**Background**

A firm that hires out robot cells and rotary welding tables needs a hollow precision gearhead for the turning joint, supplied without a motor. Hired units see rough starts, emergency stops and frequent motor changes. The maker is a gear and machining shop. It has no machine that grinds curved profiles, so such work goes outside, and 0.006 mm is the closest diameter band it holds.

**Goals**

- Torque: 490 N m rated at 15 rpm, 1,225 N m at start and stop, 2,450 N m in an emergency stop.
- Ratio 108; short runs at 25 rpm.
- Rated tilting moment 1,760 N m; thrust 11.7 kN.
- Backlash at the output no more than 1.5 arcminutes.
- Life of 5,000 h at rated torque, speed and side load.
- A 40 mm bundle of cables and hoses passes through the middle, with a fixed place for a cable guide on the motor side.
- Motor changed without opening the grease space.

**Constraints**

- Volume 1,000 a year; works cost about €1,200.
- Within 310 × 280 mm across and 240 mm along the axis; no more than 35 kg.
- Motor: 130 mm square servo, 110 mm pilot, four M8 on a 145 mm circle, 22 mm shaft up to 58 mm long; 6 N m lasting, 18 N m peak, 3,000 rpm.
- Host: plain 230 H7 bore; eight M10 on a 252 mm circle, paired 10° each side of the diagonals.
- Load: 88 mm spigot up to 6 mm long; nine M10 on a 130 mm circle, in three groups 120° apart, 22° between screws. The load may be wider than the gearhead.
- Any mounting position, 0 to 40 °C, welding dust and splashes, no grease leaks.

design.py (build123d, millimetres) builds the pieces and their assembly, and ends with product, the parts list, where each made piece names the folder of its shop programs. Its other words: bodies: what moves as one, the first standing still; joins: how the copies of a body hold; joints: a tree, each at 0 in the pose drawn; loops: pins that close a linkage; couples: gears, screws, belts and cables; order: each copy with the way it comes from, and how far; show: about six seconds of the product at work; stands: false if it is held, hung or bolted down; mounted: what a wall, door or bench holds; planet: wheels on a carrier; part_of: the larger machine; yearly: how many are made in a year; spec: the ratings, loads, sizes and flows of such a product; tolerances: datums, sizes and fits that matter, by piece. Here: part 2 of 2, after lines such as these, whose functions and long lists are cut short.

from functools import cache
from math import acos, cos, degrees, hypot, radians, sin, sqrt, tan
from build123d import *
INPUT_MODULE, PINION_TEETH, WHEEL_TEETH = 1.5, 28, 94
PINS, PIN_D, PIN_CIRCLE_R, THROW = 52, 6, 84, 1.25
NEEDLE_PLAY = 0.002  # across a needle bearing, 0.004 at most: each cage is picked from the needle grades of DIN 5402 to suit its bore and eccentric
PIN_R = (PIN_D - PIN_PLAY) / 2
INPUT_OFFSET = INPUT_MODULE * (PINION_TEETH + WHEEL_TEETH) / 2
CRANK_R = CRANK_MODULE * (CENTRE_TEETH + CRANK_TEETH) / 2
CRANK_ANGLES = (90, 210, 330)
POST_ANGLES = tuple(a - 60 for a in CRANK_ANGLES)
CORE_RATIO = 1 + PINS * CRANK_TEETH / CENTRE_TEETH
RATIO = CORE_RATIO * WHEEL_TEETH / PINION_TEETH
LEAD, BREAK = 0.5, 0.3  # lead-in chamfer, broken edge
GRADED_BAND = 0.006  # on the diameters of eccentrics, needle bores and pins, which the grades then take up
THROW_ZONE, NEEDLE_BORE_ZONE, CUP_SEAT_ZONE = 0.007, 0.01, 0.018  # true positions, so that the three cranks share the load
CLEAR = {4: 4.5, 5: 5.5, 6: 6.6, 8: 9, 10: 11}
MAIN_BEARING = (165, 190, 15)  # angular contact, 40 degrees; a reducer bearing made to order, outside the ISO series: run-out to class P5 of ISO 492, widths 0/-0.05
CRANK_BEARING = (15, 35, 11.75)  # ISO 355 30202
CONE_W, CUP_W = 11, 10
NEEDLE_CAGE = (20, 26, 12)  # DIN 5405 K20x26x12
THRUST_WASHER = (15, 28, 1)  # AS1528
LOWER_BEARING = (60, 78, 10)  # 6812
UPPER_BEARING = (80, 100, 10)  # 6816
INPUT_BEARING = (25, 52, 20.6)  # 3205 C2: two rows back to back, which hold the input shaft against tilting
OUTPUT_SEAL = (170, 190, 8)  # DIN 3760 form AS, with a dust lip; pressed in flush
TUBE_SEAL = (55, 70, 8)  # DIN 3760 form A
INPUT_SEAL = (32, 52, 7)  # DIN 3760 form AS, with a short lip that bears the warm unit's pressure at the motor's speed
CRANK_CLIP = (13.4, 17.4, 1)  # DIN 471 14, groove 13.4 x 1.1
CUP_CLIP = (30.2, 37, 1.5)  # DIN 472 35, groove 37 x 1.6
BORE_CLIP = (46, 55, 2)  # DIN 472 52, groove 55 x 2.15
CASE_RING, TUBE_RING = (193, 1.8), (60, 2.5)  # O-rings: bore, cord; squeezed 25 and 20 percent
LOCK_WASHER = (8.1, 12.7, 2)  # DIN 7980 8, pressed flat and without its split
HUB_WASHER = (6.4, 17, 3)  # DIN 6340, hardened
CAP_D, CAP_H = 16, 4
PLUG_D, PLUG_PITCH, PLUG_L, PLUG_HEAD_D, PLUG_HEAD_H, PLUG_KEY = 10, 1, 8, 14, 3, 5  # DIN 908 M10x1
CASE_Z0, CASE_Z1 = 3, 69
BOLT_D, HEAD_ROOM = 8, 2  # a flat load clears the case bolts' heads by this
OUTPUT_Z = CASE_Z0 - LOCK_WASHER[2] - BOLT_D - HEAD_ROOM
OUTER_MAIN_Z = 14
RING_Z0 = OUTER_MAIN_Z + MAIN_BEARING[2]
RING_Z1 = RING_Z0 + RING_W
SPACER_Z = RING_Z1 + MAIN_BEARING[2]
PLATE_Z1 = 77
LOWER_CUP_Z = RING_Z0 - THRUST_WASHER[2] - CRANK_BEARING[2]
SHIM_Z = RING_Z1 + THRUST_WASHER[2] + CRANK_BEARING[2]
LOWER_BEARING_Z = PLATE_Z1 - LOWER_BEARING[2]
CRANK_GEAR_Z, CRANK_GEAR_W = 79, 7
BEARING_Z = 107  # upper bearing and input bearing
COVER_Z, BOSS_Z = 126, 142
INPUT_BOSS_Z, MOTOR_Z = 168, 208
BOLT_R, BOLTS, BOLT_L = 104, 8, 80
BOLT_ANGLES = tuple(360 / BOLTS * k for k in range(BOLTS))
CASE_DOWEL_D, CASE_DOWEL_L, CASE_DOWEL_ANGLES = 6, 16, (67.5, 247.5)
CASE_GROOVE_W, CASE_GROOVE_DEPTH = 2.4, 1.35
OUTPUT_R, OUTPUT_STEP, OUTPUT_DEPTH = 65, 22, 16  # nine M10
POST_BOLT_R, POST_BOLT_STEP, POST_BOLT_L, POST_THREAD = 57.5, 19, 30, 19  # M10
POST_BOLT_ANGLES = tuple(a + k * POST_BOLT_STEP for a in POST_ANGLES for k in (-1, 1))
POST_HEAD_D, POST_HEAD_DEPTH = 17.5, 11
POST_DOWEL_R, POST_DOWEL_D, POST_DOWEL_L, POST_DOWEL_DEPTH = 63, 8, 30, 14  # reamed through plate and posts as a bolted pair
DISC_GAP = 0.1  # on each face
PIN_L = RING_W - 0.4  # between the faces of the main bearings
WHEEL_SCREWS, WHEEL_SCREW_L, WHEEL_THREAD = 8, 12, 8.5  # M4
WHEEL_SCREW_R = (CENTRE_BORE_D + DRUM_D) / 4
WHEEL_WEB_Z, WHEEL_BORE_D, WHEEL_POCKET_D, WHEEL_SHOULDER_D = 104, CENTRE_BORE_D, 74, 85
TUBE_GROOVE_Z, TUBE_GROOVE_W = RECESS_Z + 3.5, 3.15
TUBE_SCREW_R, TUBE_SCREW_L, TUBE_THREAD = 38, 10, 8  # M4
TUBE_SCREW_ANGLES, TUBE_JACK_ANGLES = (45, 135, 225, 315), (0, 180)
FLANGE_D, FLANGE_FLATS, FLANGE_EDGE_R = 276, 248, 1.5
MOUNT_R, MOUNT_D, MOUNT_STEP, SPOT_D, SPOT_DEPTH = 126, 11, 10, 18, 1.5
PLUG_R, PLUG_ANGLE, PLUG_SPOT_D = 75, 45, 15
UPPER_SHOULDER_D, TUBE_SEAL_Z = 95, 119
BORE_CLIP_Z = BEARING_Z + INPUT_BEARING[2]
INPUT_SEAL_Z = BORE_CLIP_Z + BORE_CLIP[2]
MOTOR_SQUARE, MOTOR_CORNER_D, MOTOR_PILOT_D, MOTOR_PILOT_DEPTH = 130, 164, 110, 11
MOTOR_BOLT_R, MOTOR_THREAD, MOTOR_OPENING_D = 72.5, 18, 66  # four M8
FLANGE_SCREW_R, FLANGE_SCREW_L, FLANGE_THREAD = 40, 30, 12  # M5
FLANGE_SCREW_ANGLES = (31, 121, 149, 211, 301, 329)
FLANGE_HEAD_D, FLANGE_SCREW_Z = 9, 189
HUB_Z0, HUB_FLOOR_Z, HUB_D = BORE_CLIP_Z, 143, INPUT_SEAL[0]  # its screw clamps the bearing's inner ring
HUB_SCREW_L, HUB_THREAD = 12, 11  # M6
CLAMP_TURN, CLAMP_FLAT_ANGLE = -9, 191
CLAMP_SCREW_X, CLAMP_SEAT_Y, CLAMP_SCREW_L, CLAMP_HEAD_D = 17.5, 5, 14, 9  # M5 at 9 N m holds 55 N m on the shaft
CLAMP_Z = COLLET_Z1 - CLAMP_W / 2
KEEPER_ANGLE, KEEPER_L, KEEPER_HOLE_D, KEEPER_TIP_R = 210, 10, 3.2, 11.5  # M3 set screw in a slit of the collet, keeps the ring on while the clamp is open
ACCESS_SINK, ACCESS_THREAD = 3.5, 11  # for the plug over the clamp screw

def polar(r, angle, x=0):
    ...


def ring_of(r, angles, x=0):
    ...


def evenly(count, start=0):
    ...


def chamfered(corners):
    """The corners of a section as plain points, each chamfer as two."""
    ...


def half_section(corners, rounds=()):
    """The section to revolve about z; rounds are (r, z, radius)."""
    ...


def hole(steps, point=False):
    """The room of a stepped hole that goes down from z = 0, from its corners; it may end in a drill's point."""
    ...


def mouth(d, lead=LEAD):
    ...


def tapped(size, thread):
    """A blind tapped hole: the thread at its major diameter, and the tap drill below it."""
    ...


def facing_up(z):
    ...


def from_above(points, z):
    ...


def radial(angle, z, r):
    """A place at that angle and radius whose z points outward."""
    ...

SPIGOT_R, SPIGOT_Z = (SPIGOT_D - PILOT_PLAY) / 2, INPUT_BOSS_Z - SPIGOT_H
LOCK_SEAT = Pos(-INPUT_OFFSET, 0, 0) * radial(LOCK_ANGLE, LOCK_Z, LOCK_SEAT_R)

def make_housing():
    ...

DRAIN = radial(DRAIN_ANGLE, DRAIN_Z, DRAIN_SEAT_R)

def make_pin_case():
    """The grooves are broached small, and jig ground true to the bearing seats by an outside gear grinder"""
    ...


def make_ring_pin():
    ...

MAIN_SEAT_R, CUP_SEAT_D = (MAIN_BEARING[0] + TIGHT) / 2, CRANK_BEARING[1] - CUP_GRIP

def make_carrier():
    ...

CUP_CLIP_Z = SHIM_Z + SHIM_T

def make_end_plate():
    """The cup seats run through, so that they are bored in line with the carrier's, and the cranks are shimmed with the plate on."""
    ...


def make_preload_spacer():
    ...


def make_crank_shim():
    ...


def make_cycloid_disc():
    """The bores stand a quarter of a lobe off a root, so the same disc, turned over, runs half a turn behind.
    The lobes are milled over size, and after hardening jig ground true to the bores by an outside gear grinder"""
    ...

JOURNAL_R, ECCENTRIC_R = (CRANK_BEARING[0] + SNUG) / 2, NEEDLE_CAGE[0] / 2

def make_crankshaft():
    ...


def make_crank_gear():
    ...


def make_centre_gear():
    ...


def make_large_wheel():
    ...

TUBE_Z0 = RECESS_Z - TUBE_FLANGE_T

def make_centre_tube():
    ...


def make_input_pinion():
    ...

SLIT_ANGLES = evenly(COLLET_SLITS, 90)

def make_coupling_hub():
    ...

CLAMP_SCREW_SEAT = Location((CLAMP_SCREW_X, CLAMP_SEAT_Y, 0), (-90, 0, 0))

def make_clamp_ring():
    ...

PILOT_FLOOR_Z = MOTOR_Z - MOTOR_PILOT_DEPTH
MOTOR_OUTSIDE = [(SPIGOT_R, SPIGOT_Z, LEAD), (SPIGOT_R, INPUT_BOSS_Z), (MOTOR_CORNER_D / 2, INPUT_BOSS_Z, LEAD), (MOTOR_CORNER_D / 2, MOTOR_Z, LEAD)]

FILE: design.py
MOTOR_INSIDE = [(MOTOR_OPENING_D / 2, SPIGOT_Z, BREAK), (MOTOR_OPENING_D / 2, PILOT_FLOOR_Z, LEAD), (MOTOR_PILOT_D / 2, PILOT_FLOOR_Z), (MOTOR_PILOT_D / 2, MOTOR_Z, LEAD)]
MOTOR_BOLT_ANGLES = evenly(4, 45)
ACCESS = Location((CLAMP_SCREW_X, MOTOR_SQUARE / 2, CLAMP_Z), (-90, 0, 0))


def make_motor_flange():
    with BuildPart() as flange:
        revolve(half_section(MOTOR_OUTSIDE + MOTOR_INSIDE[::-1]), Axis.Z)
        with BuildSketch(facing_up(SPIGOT_Z)):
            Rectangle(MOTOR_SQUARE, MOTOR_SQUARE)
        extrude(amount=MOTOR_Z - SPIGOT_Z, mode=Mode.INTERSECT)
        with BuildSketch(Plane.XZ, Plane.YZ):  # the sides' edges are broken like the turned corners
            side = MOTOR_SQUARE / 2
            for z, way in ((INPUT_BOSS_Z, 1), (MOTOR_Z, -1)):
                Polygon(*[(side - LEAD, z), (side, z), (side, z + way * LEAD)][::way], align=None)
            mirror(about=Plane.YZ)
        extrude(amount=side - 2 * LEAD, both=True, mode=Mode.SUBTRACT)
        with Locations(*from_above(ring_of(MOTOR_BOLT_R, MOTOR_BOLT_ANGLES), MOTOR_Z)):
            add(tapped(8, MOTOR_THREAD), mode=Mode.SUBTRACT)
            add(hole(mouth(8)), mode=Mode.SUBTRACT)
        with Locations(*from_above(ring_of(FLANGE_SCREW_R, FLANGE_SCREW_ANGLES), PILOT_FLOOR_Z)):
            CounterBoreHole(CLEAR[5] / 2, FLANGE_HEAD_D / 2, PILOT_FLOOR_Z - FLANGE_SCREW_Z, PILOT_FLOOR_Z - INPUT_BOSS_Z)
            add(hole(mouth(FLANGE_HEAD_D, BREAK)), mode=Mode.SUBTRACT)
        with Locations(ACCESS):  # for the key that closes the clamp
            CounterBoreHole(PLUG_D / 2, PLUG_SPOT_D / 2, ACCESS_SINK, ACCESS_SINK + ACCESS_THREAD)
            Hole((PLUG_D - PLUG_PITCH) / 2, MOTOR_SQUARE / 2 - CLAMP_SCREW_X)
            add(hole(mouth(PLUG_SPOT_D, BREAK)), mode=Mode.SUBTRACT)
    return flange.part


# ================================================================ bought parts
def make_washer(bore, outside, thickness):
    with BuildPart() as washer:
        with BuildSketch():
            Circle(outside / 2)
            Circle(bore / 2, mode=Mode.SUBTRACT)
        extrude(amount=thickness)
    return washer.part


def make_ball_ring(size, outer, contact=0, rows=1):
    """One ring of a ball bearing; with contact, the outer ring's high shoulder is at z = width."""
    bore, outside, width = size
    depth = (outside - bore) / 2
    pitch_r, ball_r = (bore + outside) / 4, 0.28 * depth
    low, high = pitch_r + (0.18 * depth if outer else -0.18 * depth) + contact, pitch_r + (0.18 * depth if outer else -0.18 * depth) - contact
    seat = outside / 2 if outer else bore / 2
    with BuildPart() as ring:
        with BuildSketch(Plane.XZ):
            Polygon(*chamfered([(seat, 0, LEAD), (low, 0), (low, width / 2), (high, width / 2), (high, width), (seat, width, LEAD)] if contact else [(seat, 0, LEAD), (low, 0), (low, width), (seat, width, LEAD)])[::-1 if outer else 1], align=None)
            with Locations(*[(pitch_r, width * (k + 0.5) / rows) for k in range(rows)]):
                Circle(ball_r + 0.05 * outer, mode=Mode.SUBTRACT if outer else Mode.ADD)
        revolve(axis=Axis.Z)
    return ring.part


def make_cone():
    r = CRANK_BEARING[0] / 2
    with BuildPart() as cone:
        revolve(half_section([(r, 0, LEAD), (11.5, 0), (11.5, 1.5), (15.4, 2.5), (13.5, 10), (9.8, 9), (9.8, CONE_W), (r, CONE_W, BREAK)]), Axis.Z)
    return cone.part


def make_cup():
    _, outside, width = CRANK_BEARING
    with BuildPart() as cup:
        revolve(half_section([(15.64, width - CUP_W), (outside / 2, width - CUP_W, BREAK), (outside / 2, width, LEAD), (13.11, width)]), Axis.Z)
    return cup.part


def make_needle_cage():
    bore, outside, width = NEEDLE_CAGE
    pitch_r, needle_r = (bore + outside) / 4, (outside - bore - NEEDLE_PLAY) / 4
    with BuildPart() as cage:
        with BuildSketch():
            Circle(pitch_r + 0.8)
            Circle(pitch_r - 0.8, mode=Mode.SUBTRACT)
        extrude(amount=width / 2 - DISC_GAP, both=True)
        with BuildSketch():
            with PolarLocations(pitch_r, 16):
                Circle(needle_r)
        extrude(amount=width / 2 - 1.5, both=True)
    return cage.part


def make_lip_seal(bore, outside, width, dust_lip=False):
    """Its closed side is z = width, and its lip faces the grease."""
    r0, r1, wall = bore / 2, outside / 2, 1.5
    heel = [(r0, width), (r0, 0.95 * width), (r0 + 0.6, 0.8 * width)] if dust_lip else [(r0 + 0.6, width)]
    with BuildPart() as seal:
        revolve(half_section([
            (r1, 0, LEAD), (r1, width, LEAD), *heel, (r0 + 0.6, 0.65 * width), (r0, 0.5 * width), (r0, 0.4 * width), (r0 + 0.8, 0.25 * width),
            (r0 + 2.4, 0.25 * width), (r0 + 2.4, width - wall), (r1 - wall, width - wall), (r1 - wall, 0)]), Axis.Z)
    return seal.part


def make_cap():
    with BuildPart() as cap:
        revolve(half_section([(0, 0), (CAP_D / 2, 0, BREAK), (CAP_D / 2, CAP_H, LEAD), (CAP_D / 2 - 1.5, CAP_H), (CAP_D / 2 - 1.5, 1.5), (0, 1.5)]), Axis.Z)
    return cap.part


def make_o_ring(bore, cord):
    with BuildPart() as ring:
        Torus((bore + cord) / 2, cord / 2)
    return ring.part


def make_circlip(bore, outside, thickness, in_bore=False):
    band = (outside - bore) / 2
    eye_r = bore / 2 + (0.2 if in_bore else 0.75) * band
    with BuildPart() as clip:
        with BuildSketch():
            Circle(outside / 2)
            with Locations(*[(eye_r, side * band) for side in (-1, 1)]):
                Circle(0.6 * band)
                Circle(0.22 * band, mode=Mode.SUBTRACT)
            with Locations((outside / 2, 0)):
                Rectangle(outside, 0.9 * band, mode=Mode.SUBTRACT)
            Circle(bore / 2, mode=Mode.SUBTRACT)
        extrude(amount=thickness)
    return clip.part


def make_screw(d, length, head_d, head_h, key, dome=0, socket=0):
    """A socket screw whose head bears on z = 0; without a head, a set screw."""
    tip = min(0.12 * d, 0.6)
    head = [(d / 2, 0), (head_d / 2, 0), (head_d / 2, head_h, dome or 0.1 * head_h)] if head_h else [(d / 2, 0)]
    with BuildPart() as screw:
        revolve(half_section([(0, -length), (d / 2, -length, tip), *head, (0, head_h)]), Axis.Z)
        with BuildSketch(facing_up(head_h)):
            RegularPolygon(key / 2, 6, major_radius=False)
        extrude(amount=-(socket or 0.55 * head_h), mode=Mode.SUBTRACT)
    return screw.part


def make_plug():
    with BuildPart() as plug:
        add(make_screw(PLUG_D, PLUG_L, PLUG_HEAD_D, PLUG_HEAD_H, PLUG_KEY, socket=PLUG_KEY))
        with Locations((0, 0, PLUG_HEAD_H)):
            add(hole(mouth(PLUG_KEY - LEAD, 1)), mode=Mode.SUBTRACT)
    return plug.part


def make_cap_screw(d, length):
    head_d, key = {4: (7, 3), 5: (8.5, 4), 6: (10, 5), 8: (13, 6), 10: (16, 8)}[d]  # ISO 4762
    return make_screw(d, length, head_d, d, key)


def make_button_screw(d, length):
    head_d, head_h, key = {4: (7.6, 2.2, 2.5), 6: (10.5, 3.3, 4)}[d]  # ISO 7380
    return make_screw(d, length, head_d, head_h, key, dome=0.8 * head_h)


def make_dowel(d, length):
    with BuildPart() as dowel:
        revolve(half_section([(0, 0), (d / 2, 0, 0.1 * d), (d / 2, length, 0.1 * d), (0, length)]), Axis.Z)
    return dowel.part


# ================================================================ assembly
AXIS_HEIGHT = FLANGE_FLATS / 2
UNIT = Location((0, 0, AXIS_HEIGHT), (90, 0, 0))  # the bore lies along y, with the motor face toward -y
INPUT_XY = (-INPUT_OFFSET, 0)
CRANKS_XY = ring_of(CRANK_R, CRANK_ANGLES)
DISC_Z = (RING_Z0 + NEEDLE_CAGE[2] / 2, RING_Z1 - NEEDLE_CAGE[2] / 2)
DISC_X = (THROW, -THROW)
CENTRE_TURN, WHEEL_TURN, PINION_TURN = 45, 90, SLIT_ANGLES[0]


def at(z=0, xy=(0, 0), turn=0):
    return UNIT * Location((*xy, z), (0, 0, turn))


def over(z=0, xy=(0, 0)):
    """Turned over, so that the piece's z points to the output."""
    return at(z, xy) * Rot(0, 180, 0)


if __name__ == "__main__":
    main_inner, main_outer = (make_ball_ring(MAIN_BEARING, outer, 1.2) for outer in (False, True))
    disc, crank, crank_gear, pin = make_cycloid_disc(), make_crankshaft(), make_crank_gear(), make_ring_pin()
    cone, cup, cage, thrust_washer, shim = make_cone(), make_cup(), make_needle_cage(), make_washer(*THRUST_WASHER), make_crank_shim()
    crank_clip, cup_clip, cap, lock_washer = make_circlip(*CRANK_CLIP), make_circlip(*CUP_CLIP, in_bore=True), make_cap(), make_washer(*LOCK_WASHER)
    case_bolt, post_bolt, flange_screw = make_cap_screw(BOLT_D, BOLT_L), make_cap_screw(10, POST_BOLT_L), make_cap_screw(5, FLANGE_SCREW_L)
    wheel_screw, tube_screw = make_cap_screw(4, WHEEL_SCREW_L), make_button_screw(4, TUBE_SCREW_L)
    case_dowel, post_dowel = make_dowel(CASE_DOWEL_D, CASE_DOWEL_L), make_dowel(POST_DOWEL_D, POST_DOWEL_L)
    plug = make_plug()
    clamp = at(CLAMP_Z, INPUT_XY, CLAMP_TURN)
    lower_washer_z, upper_cone_z = RING_Z0 - THRUST_WASHER[2], RING_Z1 + THRUST_WASHER[2]
    assembly = Compound(children=[
        at() * make_housing(),  # Housing-1
        at() * make_pin_case(),  # Pin case-1
        *[at((RING_Z0 + RING_Z1 - PIN_L) / 2, xy) * pin for xy in ring_of(PIN_CIRCLE_R, evenly(PINS))],  # Ring pin
        *[at(CASE_Z1 - CASE_DOWEL_L / 2, xy) * case_dowel for xy in ring_of(BOLT_R, CASE_DOWEL_ANGLES)],  # Case dowel
        *[over(CASE_Z0, xy) * lock_washer for xy in ring_of(BOLT_R, BOLT_ANGLES)],  # Lock washer
        *[over(CASE_Z0 - LOCK_WASHER[2], xy) * case_bolt for xy in ring_of(BOLT_R, BOLT_ANGLES)],  # Case bolt
        at(CASE_Z1 - CASE_GROOVE_DEPTH / 2) * make_o_ring(*CASE_RING),  # Case O-ring-1
        over(CASE_Z0 + OUTPUT_SEAL[2]) * make_lip_seal(*OUTPUT_SEAL, dust_lip=True),  # Output seal-1
        *[place * main_outer for place in (at(OUTER_MAIN_Z), over(SPACER_Z))],  # Main bearing outer
        *[place * main_inner for place in (at(OUTER_MAIN_Z), over(SPACER_Z))],  # Main bearing inner
        at() * make_carrier(),  # Carrier-1
        at() * make_end_plate(),  # End plate-1
        at(SPACER_Z) * make_preload_spacer(),  # Preload spacer-1
        *[at(RING_Z1 - POST_DOWEL_DEPTH, xy) * post_dowel for xy in ring_of(POST_DOWEL_R, POST_ANGLES)],  # Post dowel
        *[at(PLATE_Z1 - POST_HEAD_DEPTH, xy) * post_bolt for xy in ring_of(POST_BOLT_R, POST_BOLT_ANGLES)],  # Post bolt
        *[at(OUTPUT_Z + LEAD, xy) * cap for xy in CRANKS_XY],  # Crank cap
        *[place * disc for place in (at(DISC_Z[0], (DISC_X[0], 0)), over(DISC_Z[1], (DISC_X[1], 0)))],  # Cycloid disc
        *[at(z, (x + throw, y)) * cage for z, throw in zip(DISC_Z, DISC_X) for x, y in CRANKS_XY],  # Needle cage
        *[at(0, xy) * crank for xy in CRANKS_XY],  # Crankshaft
        *[at(z, xy) * thrust_washer for z in (lower_washer_z, RING_Z1) for xy in CRANKS_XY],  # Crank washer
        *[place(z, xy) * cone for place, z in ((over, lower_washer_z), (at, upper_cone_z)) for xy in CRANKS_XY],  # Crank bearing cone
        *[place(z, xy) * cup for place, z in ((over, lower_washer_z), (at, upper_cone_z)) for xy in CRANKS_XY],  # Crank bearing cup
        *[at(SHIM_Z, xy) * shim for xy in CRANKS_XY],  # Crank shim
        *[at(CUP_CLIP_Z, xy) * cup_clip for xy in CRANKS_XY],  # Cup circlip
        *[at(CRANK_GEAR_Z, xy) * crank_gear for xy in CRANKS_XY],  # Crank gear
        *[at(z, xy) * crank_clip for z in (CRANK_GEAR_Z - CRANK_CLIP[2], CRANK_GEAR_Z + CRANK_GEAR_W) for xy in CRANKS_XY],  # Crank circlip
        at(LOWER_BEARING_Z) * make_ball_ring(LOWER_BEARING, True),  # Lower gear bearing outer-1
        at(LOWER_BEARING_Z) * make_ball_ring(LOWER_BEARING, False),  # Lower gear bearing inner-1
        at(turn=CENTRE_TURN) * make_centre_gear(),  # Centre gear-1
        at(turn=WHEEL_TURN) * make_large_wheel(),  # Large wheel-1
        *[at(WHEEL_WEB_Z, xy) * wheel_screw for xy in ring_of(WHEEL_SCREW_R, evenly(WHEEL_SCREWS))],  # Wheel screw
        at(BEARING_Z) * make_ball_ring(UPPER_BEARING, True),  # Upper gear bearing outer-1
        at(BEARING_Z) * make_ball_ring(UPPER_BEARING, False),  # Upper gear bearing inner-1
        at() * make_centre_tube(),  # Centre tube-1
        at(TUBE_GROOVE_Z + TUBE_GROOVE_W / 2) * make_o_ring(*TUBE_RING),  # Tube O-ring-1
        *[over(TUBE_Z0, xy) * tube_screw for xy in ring_of(TUBE_SCREW_R, TUBE_SCREW_ANGLES)],  # Tube screw
        at(TUBE_SEAL_Z) * make_lip_seal(*TUBE_SEAL),  # Tube seal-1
        *[place * plug for place in (at(COVER_Z - SPOT_DEPTH, polar(PLUG_R, PLUG_ANGLE)), at() * DRAIN)],  # Grease plug
        at(0, INPUT_XY, PINION_TURN) * make_input_pinion(),  # Input pinion-1
        at(BEARING_Z, INPUT_XY) * make_ball_ring(INPUT_BEARING, True, rows=2),  # Input bearing outer-1
        at(BEARING_Z, INPUT_XY) * make_ball_ring(INPUT_BEARING, False, rows=2),  # Input bearing inner-1
        at(BORE_CLIP_Z, INPUT_XY) * make_circlip(*BORE_CLIP, in_bore=True),  # Bore circlip-1
        at(INPUT_SEAL_Z, INPUT_XY) * make_lip_seal(*INPUT_SEAL, dust_lip=True),  # Input seal-1
        at(0, INPUT_XY) * make_coupling_hub(),  # Coupling hub-1
        at(HUB_FLOOR_Z, INPUT_XY) * make_washer(*HUB_WASHER),  # Hub washer-1
        at(HUB_FLOOR_Z + HUB_WASHER[2], INPUT_XY) * make_button_screw(6, HUB_SCREW_L),  # Hub screw-1
        clamp * make_clamp_ring(),  # Clamp ring-1
        clamp * CLAMP_SCREW_SEAT * make_cap_screw(5, CLAMP_SCREW_L),  # Clamp screw-1
        at(0, INPUT_XY) * radial(KEEPER_ANGLE, CLAMP_Z, KEEPER_TIP_R + KEEPER_L) * make_screw(3, KEEPER_L, 3, 0, 1.5, socket=3.9),  # Keeper screw-1
        at(0, INPUT_XY) * make_motor_flange(),  # Motor flange-1
        *[at(FLANGE_SCREW_Z, xy) * flange_screw for xy in ring_of(FLANGE_SCREW_R, FLANGE_SCREW_ANGLES, -INPUT_OFFSET)],  # Flange screw
        at(0, INPUT_XY) * ACCESS * Pos(0, 0, -ACCESS_SINK) * plug,  # Access plug-1
        at() * LOCK_SEAT * plug,  # Lock plug-1
    ])


def spot(z, xy=(0, 0)):
    return [round(v, 3) for v in at(z, xy).position]


def copies(name, *numbers):
    return [f"{name}-{n}" for n in numbers]


def all_of(name, count):
    return copies(name, *range(1, count + 1))


def made(folder, material, finish):
    return {"folder": folder, "material": material, "finish": finish}


def bearing(name, grams):
    return {"bought": name, "material": "bearing steel 100Cr6", "finish": "polished steel", "grams": grams}


def rubber(name, grams):
    return {"bought": name, "material": "rubber NBR", "finish": "black rubber", "grams": grams}


def screw(name):
    return {"bought": name, "finish": "blackened steel"}


def circlip(name):
    return {"bought": name, "material": "spring steel", "finish": "blackened steel", "flexible": True}


def put(names, way=None, travel=None, **more):
    step = {"put": [names] if isinstance(names, str) else names, **more}
    return step | {"from": way, "travel": travel} if way else step


def hinge(name, on, moves, z, xy=(0, 0)):
    return {"name": name, "type": "hinge", "on": on, "moves": moves, "at": spot(z, xy), "axis": TO_MOTOR}


def held(d, points, z, size, zone):
    """The size band and true position of round features along z."""
    return [{"at": [round(x, 3), round(y, 3), z], "d": d, "size": size, "position": zone} for x, y in points]


def world_way(place):
    return [round(v, 4) for v in (UNIT * place).z_axis.direction]


TO_MOTOR, TO_OUTPUT = [0, -1, 0], [0, 1, 0]
GEAR_STEEL = "case-hardening steel 16MnCr5"
THREE = (1, 2, 3)
SCREW_PLUG = {"bought": "screw plug DIN 908 M10x1 with seal", "material": "mild steel S235", "finish": "zinc steel", "grams": 7,
              "threads": [{"male": True, "d": PLUG_D, "pitch": PLUG_PITCH, "from": [0, 0, 0], "to": [0, 0, -PLUG_L]}]}
RATED_TORQUE, RATED_MOMENT, RATED_THRUST = 490, 1760, 11700  # N m, N m and N
MOMENT_ARM = 200  # from the middle of the main bearings

product = {
    "name": "Hollow RV cycloidal gearhead, 490 N m, ratio 108",
    "yearly": 1000,
    "pieces": {
        "Housing": made("housing", "cast iron", "black paint"),
        "Pin case": made("pin_case", "ductile iron", "steel"),
        "Ring pin": made("ring_pin", "bearing steel 100Cr6", "polished steel"),
        "Carrier": made("carrier", "cast steel", "steel"),
        "End plate": made("end_plate", "cast steel", "steel"),
        "Preload spacer": made("preload_spacer", "steel C45", "steel"),
        "Crank shim": made("crank_shim", "steel C45", "steel"),
        "Cycloid disc": made("cycloid_disc", GEAR_STEEL, "steel"),
        "Crankshaft": made("crankshaft", GEAR_STEEL, "steel"),
        "Crank gear": made("crank_gear", GEAR_STEEL, "steel"),
        "Centre gear": made("centre_gear", GEAR_STEEL, "steel"),
        "Large wheel": made("large_wheel", GEAR_STEEL, "steel"),
        "Centre tube": made("centre_tube", "steel C45", "steel"),
        "Input pinion": made("input_pinion", GEAR_STEEL, "steel"),
        "Coupling hub": made("coupling_hub", "alloy steel 42CrMo4", "steel"),
        "Clamp ring": made("clamp_ring", "alloy steel 42CrMo4", "steel"),
        "Motor flange": made("motor_flange", "aluminium 6061-T6", "aluminium"),
        "Main bearing outer": bearing("angular contact ball bearing 165x190x15 P5, widths 0/-0.05", 290),
        "Main bearing inner": bearing("angular contact ball bearing 165x190x15 P5, widths 0/-0.05", 350),
        "Crank bearing cone": bearing("tapered roller bearing 30202 15x35x11.75", 33),
        "Crank bearing cup": bearing("tapered roller bearing 30202 15x35x11.75", 21),
        "Needle cage": bearing("needle roller bearing cage K20x26x12", 11),
        "Crank washer": bearing("thrust washer AS1528 15x28x1", 3),
        "Lower gear bearing outer": bearing("ball bearing 6812 60x78x10", 50),
        "Lower gear bearing inner": bearing("ball bearing 6812 60x78x10", 55),
        "Upper gear bearing outer": bearing("ball bearing 6816 80x100x10", 70),
        "Upper gear bearing inner": bearing("ball bearing 6816 80x100x10", 80),
        "Input bearing outer": bearing("double-row angular contact ball bearing 3205 C2 25x52x20.6", 90),
        "Input bearing inner": bearing("double-row angular contact ball bearing 3205 C2 25x52x20.6", 90),
        "Output seal": rubber("shaft seal DIN 3760 AS 170x190x8 NBR", 75),
        "Tube seal": rubber("shaft seal DIN 3760 55x70x8 NBR", 18),
        "Input seal": rubber("shaft seal DIN 3760 AS 32x52x7 NBR, pressure lip (TCV)", 15),
        "Crank cap": rubber("sealing end cap 16x4 NBR", 2),
        "Case O-ring": {"bought": "ORING 193x1.8", "material": "rubber NBR"},
        "Tube O-ring": {"bought": "ORING 60x2.5", "material": "rubber NBR"},
        "Crank circlip": circlip("circlip DIN 471 14x1"),
        "Cup circlip": circlip("circlip DIN 472 35x1.5"),
        "Bore circlip": circlip("circlip DIN 472 52x2"),
        # Cap screws are class 12.9. Post, wheel, tube, hub, keeper and flange screws are set in thread locker, which no join lists
        "Case bolt": screw(f"ISO4762 M{BOLT_D}x{BOLT_L}"),
        "Lock washer": {"bought": "spring lock washer DIN 7980 8", "material": "spring steel", "finish": "zinc steel"},
        "Post bolt": screw(f"ISO4762 M10x{POST_BOLT_L}"),
        "Wheel screw": screw(f"ISO4762 M4x{WHEEL_SCREW_L}"),
        "Tube screw": screw(f"ISO7380 M4x{TUBE_SCREW_L}"),
        "Flange screw": screw(f"ISO4762 M5x{FLANGE_SCREW_L}"),
        "Clamp screw": screw(f"ISO4762 M5x{CLAMP_SCREW_L}"),
        "Keeper screw": screw(f"ISO4026 M3x{KEEPER_L}"),
        "Hub screw": screw(f"ISO7380 M6x{HUB_SCREW_L}"),
        "Hub washer": {"bought": "hardened washer DIN 6340 6.4x17x3", "material": "steel C45", "finish": "blackened steel"},
        "Access plug": SCREW_PLUG,
        "Lock plug": SCREW_PLUG,
        "Case dowel": {"bought": f"ISO2338 {CASE_DOWEL_D}x{CASE_DOWEL_L}"},
        "Post dowel": {"bought": f"ISO2338 {POST_DOWEL_D}x{POST_DOWEL_L}"},
        "Grease plug": SCREW_PLUG,
    },
    "bodies": {
        "case": ["Housing-1"],
        "carrier": ["Carrier-1", "End plate-1", "Preload spacer-1", "Centre tube-1", "Tube O-ring-1", "Lower gear bearing outer-1", *all_of("Main bearing inner", 2),
                    *all_of("Post dowel", 3), *all_of("Post bolt", 6), *all_of("Crank cap", 3), *all_of("Crank bearing cup", 6), *all_of("Crank shim", 3), *all_of("Cup circlip", 3),
                    *all_of("Tube screw", 4)],
        **{f"crank {n}": [f"Crankshaft-{n}", f"Crank gear-{n}", *(c for name in ("Crank washer", "Crank bearing cone", "Crank circlip") for c in copies(name, n, n + 3))] for n in THREE},
        "disc 1": ["Cycloid disc-1", *copies("Needle cage", 1, 2, 3)],
        "disc 2": ["Cycloid disc-2", *copies("Needle cage", 4, 5, 6)],
        "double gear": ["Centre gear-1", "Large wheel-1", "Lower gear bearing inner-1", "Upper gear bearing inner-1", *all_of("Wheel screw", WHEEL_SCREWS)],
        "input shaft": ["Input pinion-1", "Input bearing inner-1", "Coupling hub-1", "Hub washer-1", "Hub screw-1", "Clamp ring-1", "Clamp screw-1", "Keeper screw-1"],
    },
    "joins": [
        # Seals, caps and m6 dowels are made oversize, and drawn at the size of their holes
        *[[c, "Pin case-1", "press"] for c in ["Output seal-1", *all_of("Main bearing outer", 2), *all_of("Case dowel", 2)]],
        *[[c, "Housing-1", "press"] for c in ("Tube seal-1", "Input seal-1")],
        *[[c, "Carrier-1", "press"] for c in ["Main bearing inner-1", *all_of("Post dowel", 3), *all_of("Crank cap", 3), *copies("Crank bearing cup", 1, 2, 3)]],
        *[[c, "End plate-1", "press"] for c in ["Main bearing inner-2", *all_of("Post dowel", 3), *copies("Crank bearing cup", 4, 5, 6)]],
        *[[c, f"Crankshaft-{n}", "press"] for n in THREE for c in [*copies("Crank bearing cone", n, n + 3), f"Crank gear-{n}"]],
        ["Lower gear bearing inner-1", "Centre gear-1", "press"],
        ["Upper gear bearing inner-1", "Large wheel-1", "press"],
        *[[c, "Input pinion-1", "press"] for c in ("Input bearing inner-1", "Coupling hub-1")],
        ["Clamp ring-1", "Coupling hub-1", "clamp"],
    ],
    "joints": [
        hinge("input", "case", "input shaft", BEARING_Z + INPUT_BEARING[2] / 2, INPUT_XY),
        hinge("double gear", "case", "double gear", BEARING_Z + UPPER_BEARING[2] / 2),
        hinge("output", "case", "carrier", (RING_Z0 + RING_Z1) / 2),
        *[hinge(f"crank {n}", "carrier", f"crank {n}", (RING_Z0 + RING_Z1) / 2, xy) for n, xy in zip(THREE, CRANKS_XY)],
        *[hinge(f"disc {n}", "crank 1", f"disc {n}", z, (CRANKS_XY[0][0] + throw, CRANKS_XY[0][1])) for n, z, throw in zip((1, 2), DISC_Z, DISC_X)],
    ],
    "loops": [{"between": [f"disc {n}", f"crank {k}"], "at": spot(z, (x + throw, y)), "axis": TO_MOTOR}
              for n, z, throw in zip((1, 2), DISC_Z, DISC_X) for k, (x, y) in zip((2, 3), CRANKS_XY[1:])],
    "couples": [
        {"follows": "double gear", "drive": "input", "ratio": -PINION_TEETH / WHEEL_TEETH, "between": ["Large wheel-1", "Input pinion-1"]},
        # The cranks' turns are counted against the carrier, which creeps on with them.
        *[{"follows": f"crank {n}", "drive": "double gear", "ratio": -PINS / CORE_RATIO, "between": [f"Crank gear-{n}", "Centre gear-1"], "planet": True} for n in THREE],
        {"follows": "output", "drive": "crank 1", "ratio": -1 / PINS, "between": ["Cycloid disc-1", "Ring pin-1"], "planet": True},
    ],
    "order": [
        put("Carrier-1"),
        put(["Main bearing inner-1", "Main bearing outer-1"], TO_MOTOR, 45),
        put("Pin case-1", TO_MOTOR, 55),
        {"group": "cranks", "steps": [
            put("Cycloid disc-1"),
            put(copies("Needle cage", 1, 2, 3), TO_MOTOR, 15),
            put(all_of("Crankshaft", 3), TO_MOTOR, 30),
            put(copies("Needle cage", 4, 5, 6), TO_MOTOR, 50),
            put("Cycloid disc-2", TO_MOTOR, 50),
            put(copies("Crank washer", 4, 5, 6), TO_MOTOR, 40),
            put(copies("Crank washer", 1, 2, 3), TO_OUTPUT, 15),
            put(copies("Crank bearing cone", 1, 2, 3) + copies("Crank bearing cup", 1, 2, 3), TO_OUTPUT, 15)]},
        put("@cranks", TO_MOTOR, 60),
        put(all_of("Ring pin", PINS), TO_MOTOR, 65),
        {"group": "end plate", "steps": [
            put("End plate-1"),
            put("Preload spacer-1", TO_OUTPUT, 20),
            put(["Main bearing inner-2", "Main bearing outer-2"], TO_OUTPUT, 20)]},
        put("@end plate", TO_MOTOR, 40),  # it turns on its bearing until the dowels enter
        put(all_of("Post dowel", 3), TO_MOTOR, 55),
        put(all_of("Post bolt", 6), TO_MOTOR, 55),
        put(copies("Crank bearing cone", 4, 5, 6) + copies("Crank bearing cup", 4, 5, 6), TO_MOTOR, 40),  # each crank is backed through its cap's hole
        put(all_of("Crank shim", 3), TO_MOTOR, 25),
        put(all_of("Cup circlip", 3), TO_MOTOR, 25),
        {"group": "centre gear", "steps": [put("Centre gear-1"), put(["Lower gear bearing inner-1", "Lower gear bearing outer-1"], TO_OUTPUT, 15)]},
        put("@centre gear", TO_MOTOR, 25),
        put(copies("Crank circlip", 1, 2, 3), TO_MOTOR, 15),
        put(all_of("Crank gear", 3), TO_MOTOR, 15),
        put(copies("Crank circlip", 4, 5, 6), TO_MOTOR, 10),
        {"group": "wheel", "steps": [put("Large wheel-1"), put(["Upper gear bearing inner-1", "Upper gear bearing outer-1"], TO_MOTOR, 15)]},
        put("@wheel", TO_MOTOR, 15),
        put(all_of("Wheel screw", WHEEL_SCREWS), TO_MOTOR, 30),
        put(all_of("Case dowel", 2), TO_MOTOR, 15),
        put("Case O-ring-1", TO_MOTOR, 55),
        {"group": "housing", "steps": [put("Housing-1"), put("Tube seal-1", TO_OUTPUT, 65)]},
        put("@housing", TO_MOTOR, 55),
        put("Output seal-1", TO_OUTPUT, 25),
        put(all_of("Lock washer", BOLTS), TO_OUTPUT, 15),
        put(all_of("Case bolt", BOLTS), TO_OUTPUT, 95),
        {"group": "tube", "steps": [put("Centre tube-1"), put("Tube O-ring-1", TO_MOTOR, 140)]},

        put("@tube", TO_OUTPUT, 155),
        put(all_of("Tube screw", 4), TO_OUTPUT, 30),
        put(all_of("Crank cap", 3), TO_OUTPUT, 10),
        # The pinion stands on the anvil while bearing and hub are pressed on, so no force goes through the balls
        {"group": "pinion", "steps": [
            put("Input pinion-1"),
            put(["Input bearing inner-1", "Input bearing outer-1"], TO_MOTOR, 40),
            put("Coupling hub-1", TO_MOTOR, 20),
            put("Hub washer-1", TO_MOTOR, 55),
            put("Hub screw-1", TO_MOTOR, 65)]},
        put("@pinion", TO_MOTOR, 85),
        put("Bore circlip-1", TO_MOTOR, 70),
        put("Input seal-1", TO_MOTOR, 70),
        put("Clamp ring-1", TO_MOTOR, 20),
        put("Keeper screw-1", world_way(radial(KEEPER_ANGLE, 0, 0)), 15),
        put("Clamp screw-1", world_way(Rot(0, 0, CLAMP_TURN) * CLAMP_SCREW_SEAT), 40),
        put("Motor flange-1", TO_MOTOR, 35),
        put(all_of("Flange screw", 6), TO_MOTOR, 50),
        put("Grease plug-1", TO_MOTOR, 15),  # after filling with 0.76 l of NLGI 00 grease, which reaches the discs in every position and leaves a tenth of the room to air; the grease is not drawn
        put("Grease plug-2", world_way(DRAIN), 15),
        put("Access plug-1", world_way(ACCESS), 15),
        put("Lock plug-1", world_way(LOCK_SEAT), 15),
    ],
    "show": [
        {"move": {"input": -720}, "seconds": 1.5, "steady": True},
        {"move": {"input": -180 * RATIO}, "seconds": 3},
        {"move": {"input": -90 * RATIO}, "seconds": 1.5}],
    "stands": False,
    "mounted": ["Housing-1"],
    "part_of": "robot joint",
    "tolerances": {
        "together": [["Carrier", "End plate"]],  # the dowel holes are reamed through the bolted pair, which stays a pair
        "Carrier": {"features": held(CUP_SEAT_D, CRANKS_XY, LOWER_CUP_Z + CUP_W / 2, "JS6", CUP_SEAT_ZONE)},
        "End plate": {"features": held(CUP_SEAT_D, CRANKS_XY, SHIM_Z - CUP_W / 2, "JS6", CUP_SEAT_ZONE)},
        "Cycloid disc": {"features": held(NEEDLE_CAGE[1], CRANKS_XY, 0, [-GRADED_BAND, 0], NEEDLE_BORE_ZONE)},
        "Crankshaft": {"features": [{"at": [throw, ECCENTRIC_R, z], "size": [0, GRADED_BAND], "position": THROW_ZONE} for z, throw in zip(DISC_Z, DISC_X)]},
        "Ring pin": {"features": [{"at": [PIN_R, 0, PIN_L / 2], "size": [-GRADED_BAND / 2, GRADED_BAND / 2]}]},
    },
    "spec": {
        "grams": 31000,
        "loads": [
            {"joint": "output", "newton_metres": RATED_TORQUE},
            {"on": "Carrier-1", "newtons": RATED_THRUST, "way": TO_MOTOR, "at": spot(OUTPUT_Z)},
            {"on": "Carrier-1", "newtons": 1000 * RATED_MOMENT / MOMENT_ARM, "way": [0, 0, -1], "at": spot((RING_Z0 + RING_Z1) / 2 - MOMENT_ARM)}],
        # Pilots: the motor's 110 H7, the collar's 230 h7 for the host, the carrier's 88 H8 for the load
        "mates": [["Motor flange-1", f"PCD {2 * MOTOR_BOLT_R:g}"], ["Housing-1", f"PCD {2 * MOUNT_R}"], ["Carrier-1", f"PCD {2 * OUTPUT_R}"]],
    },
}
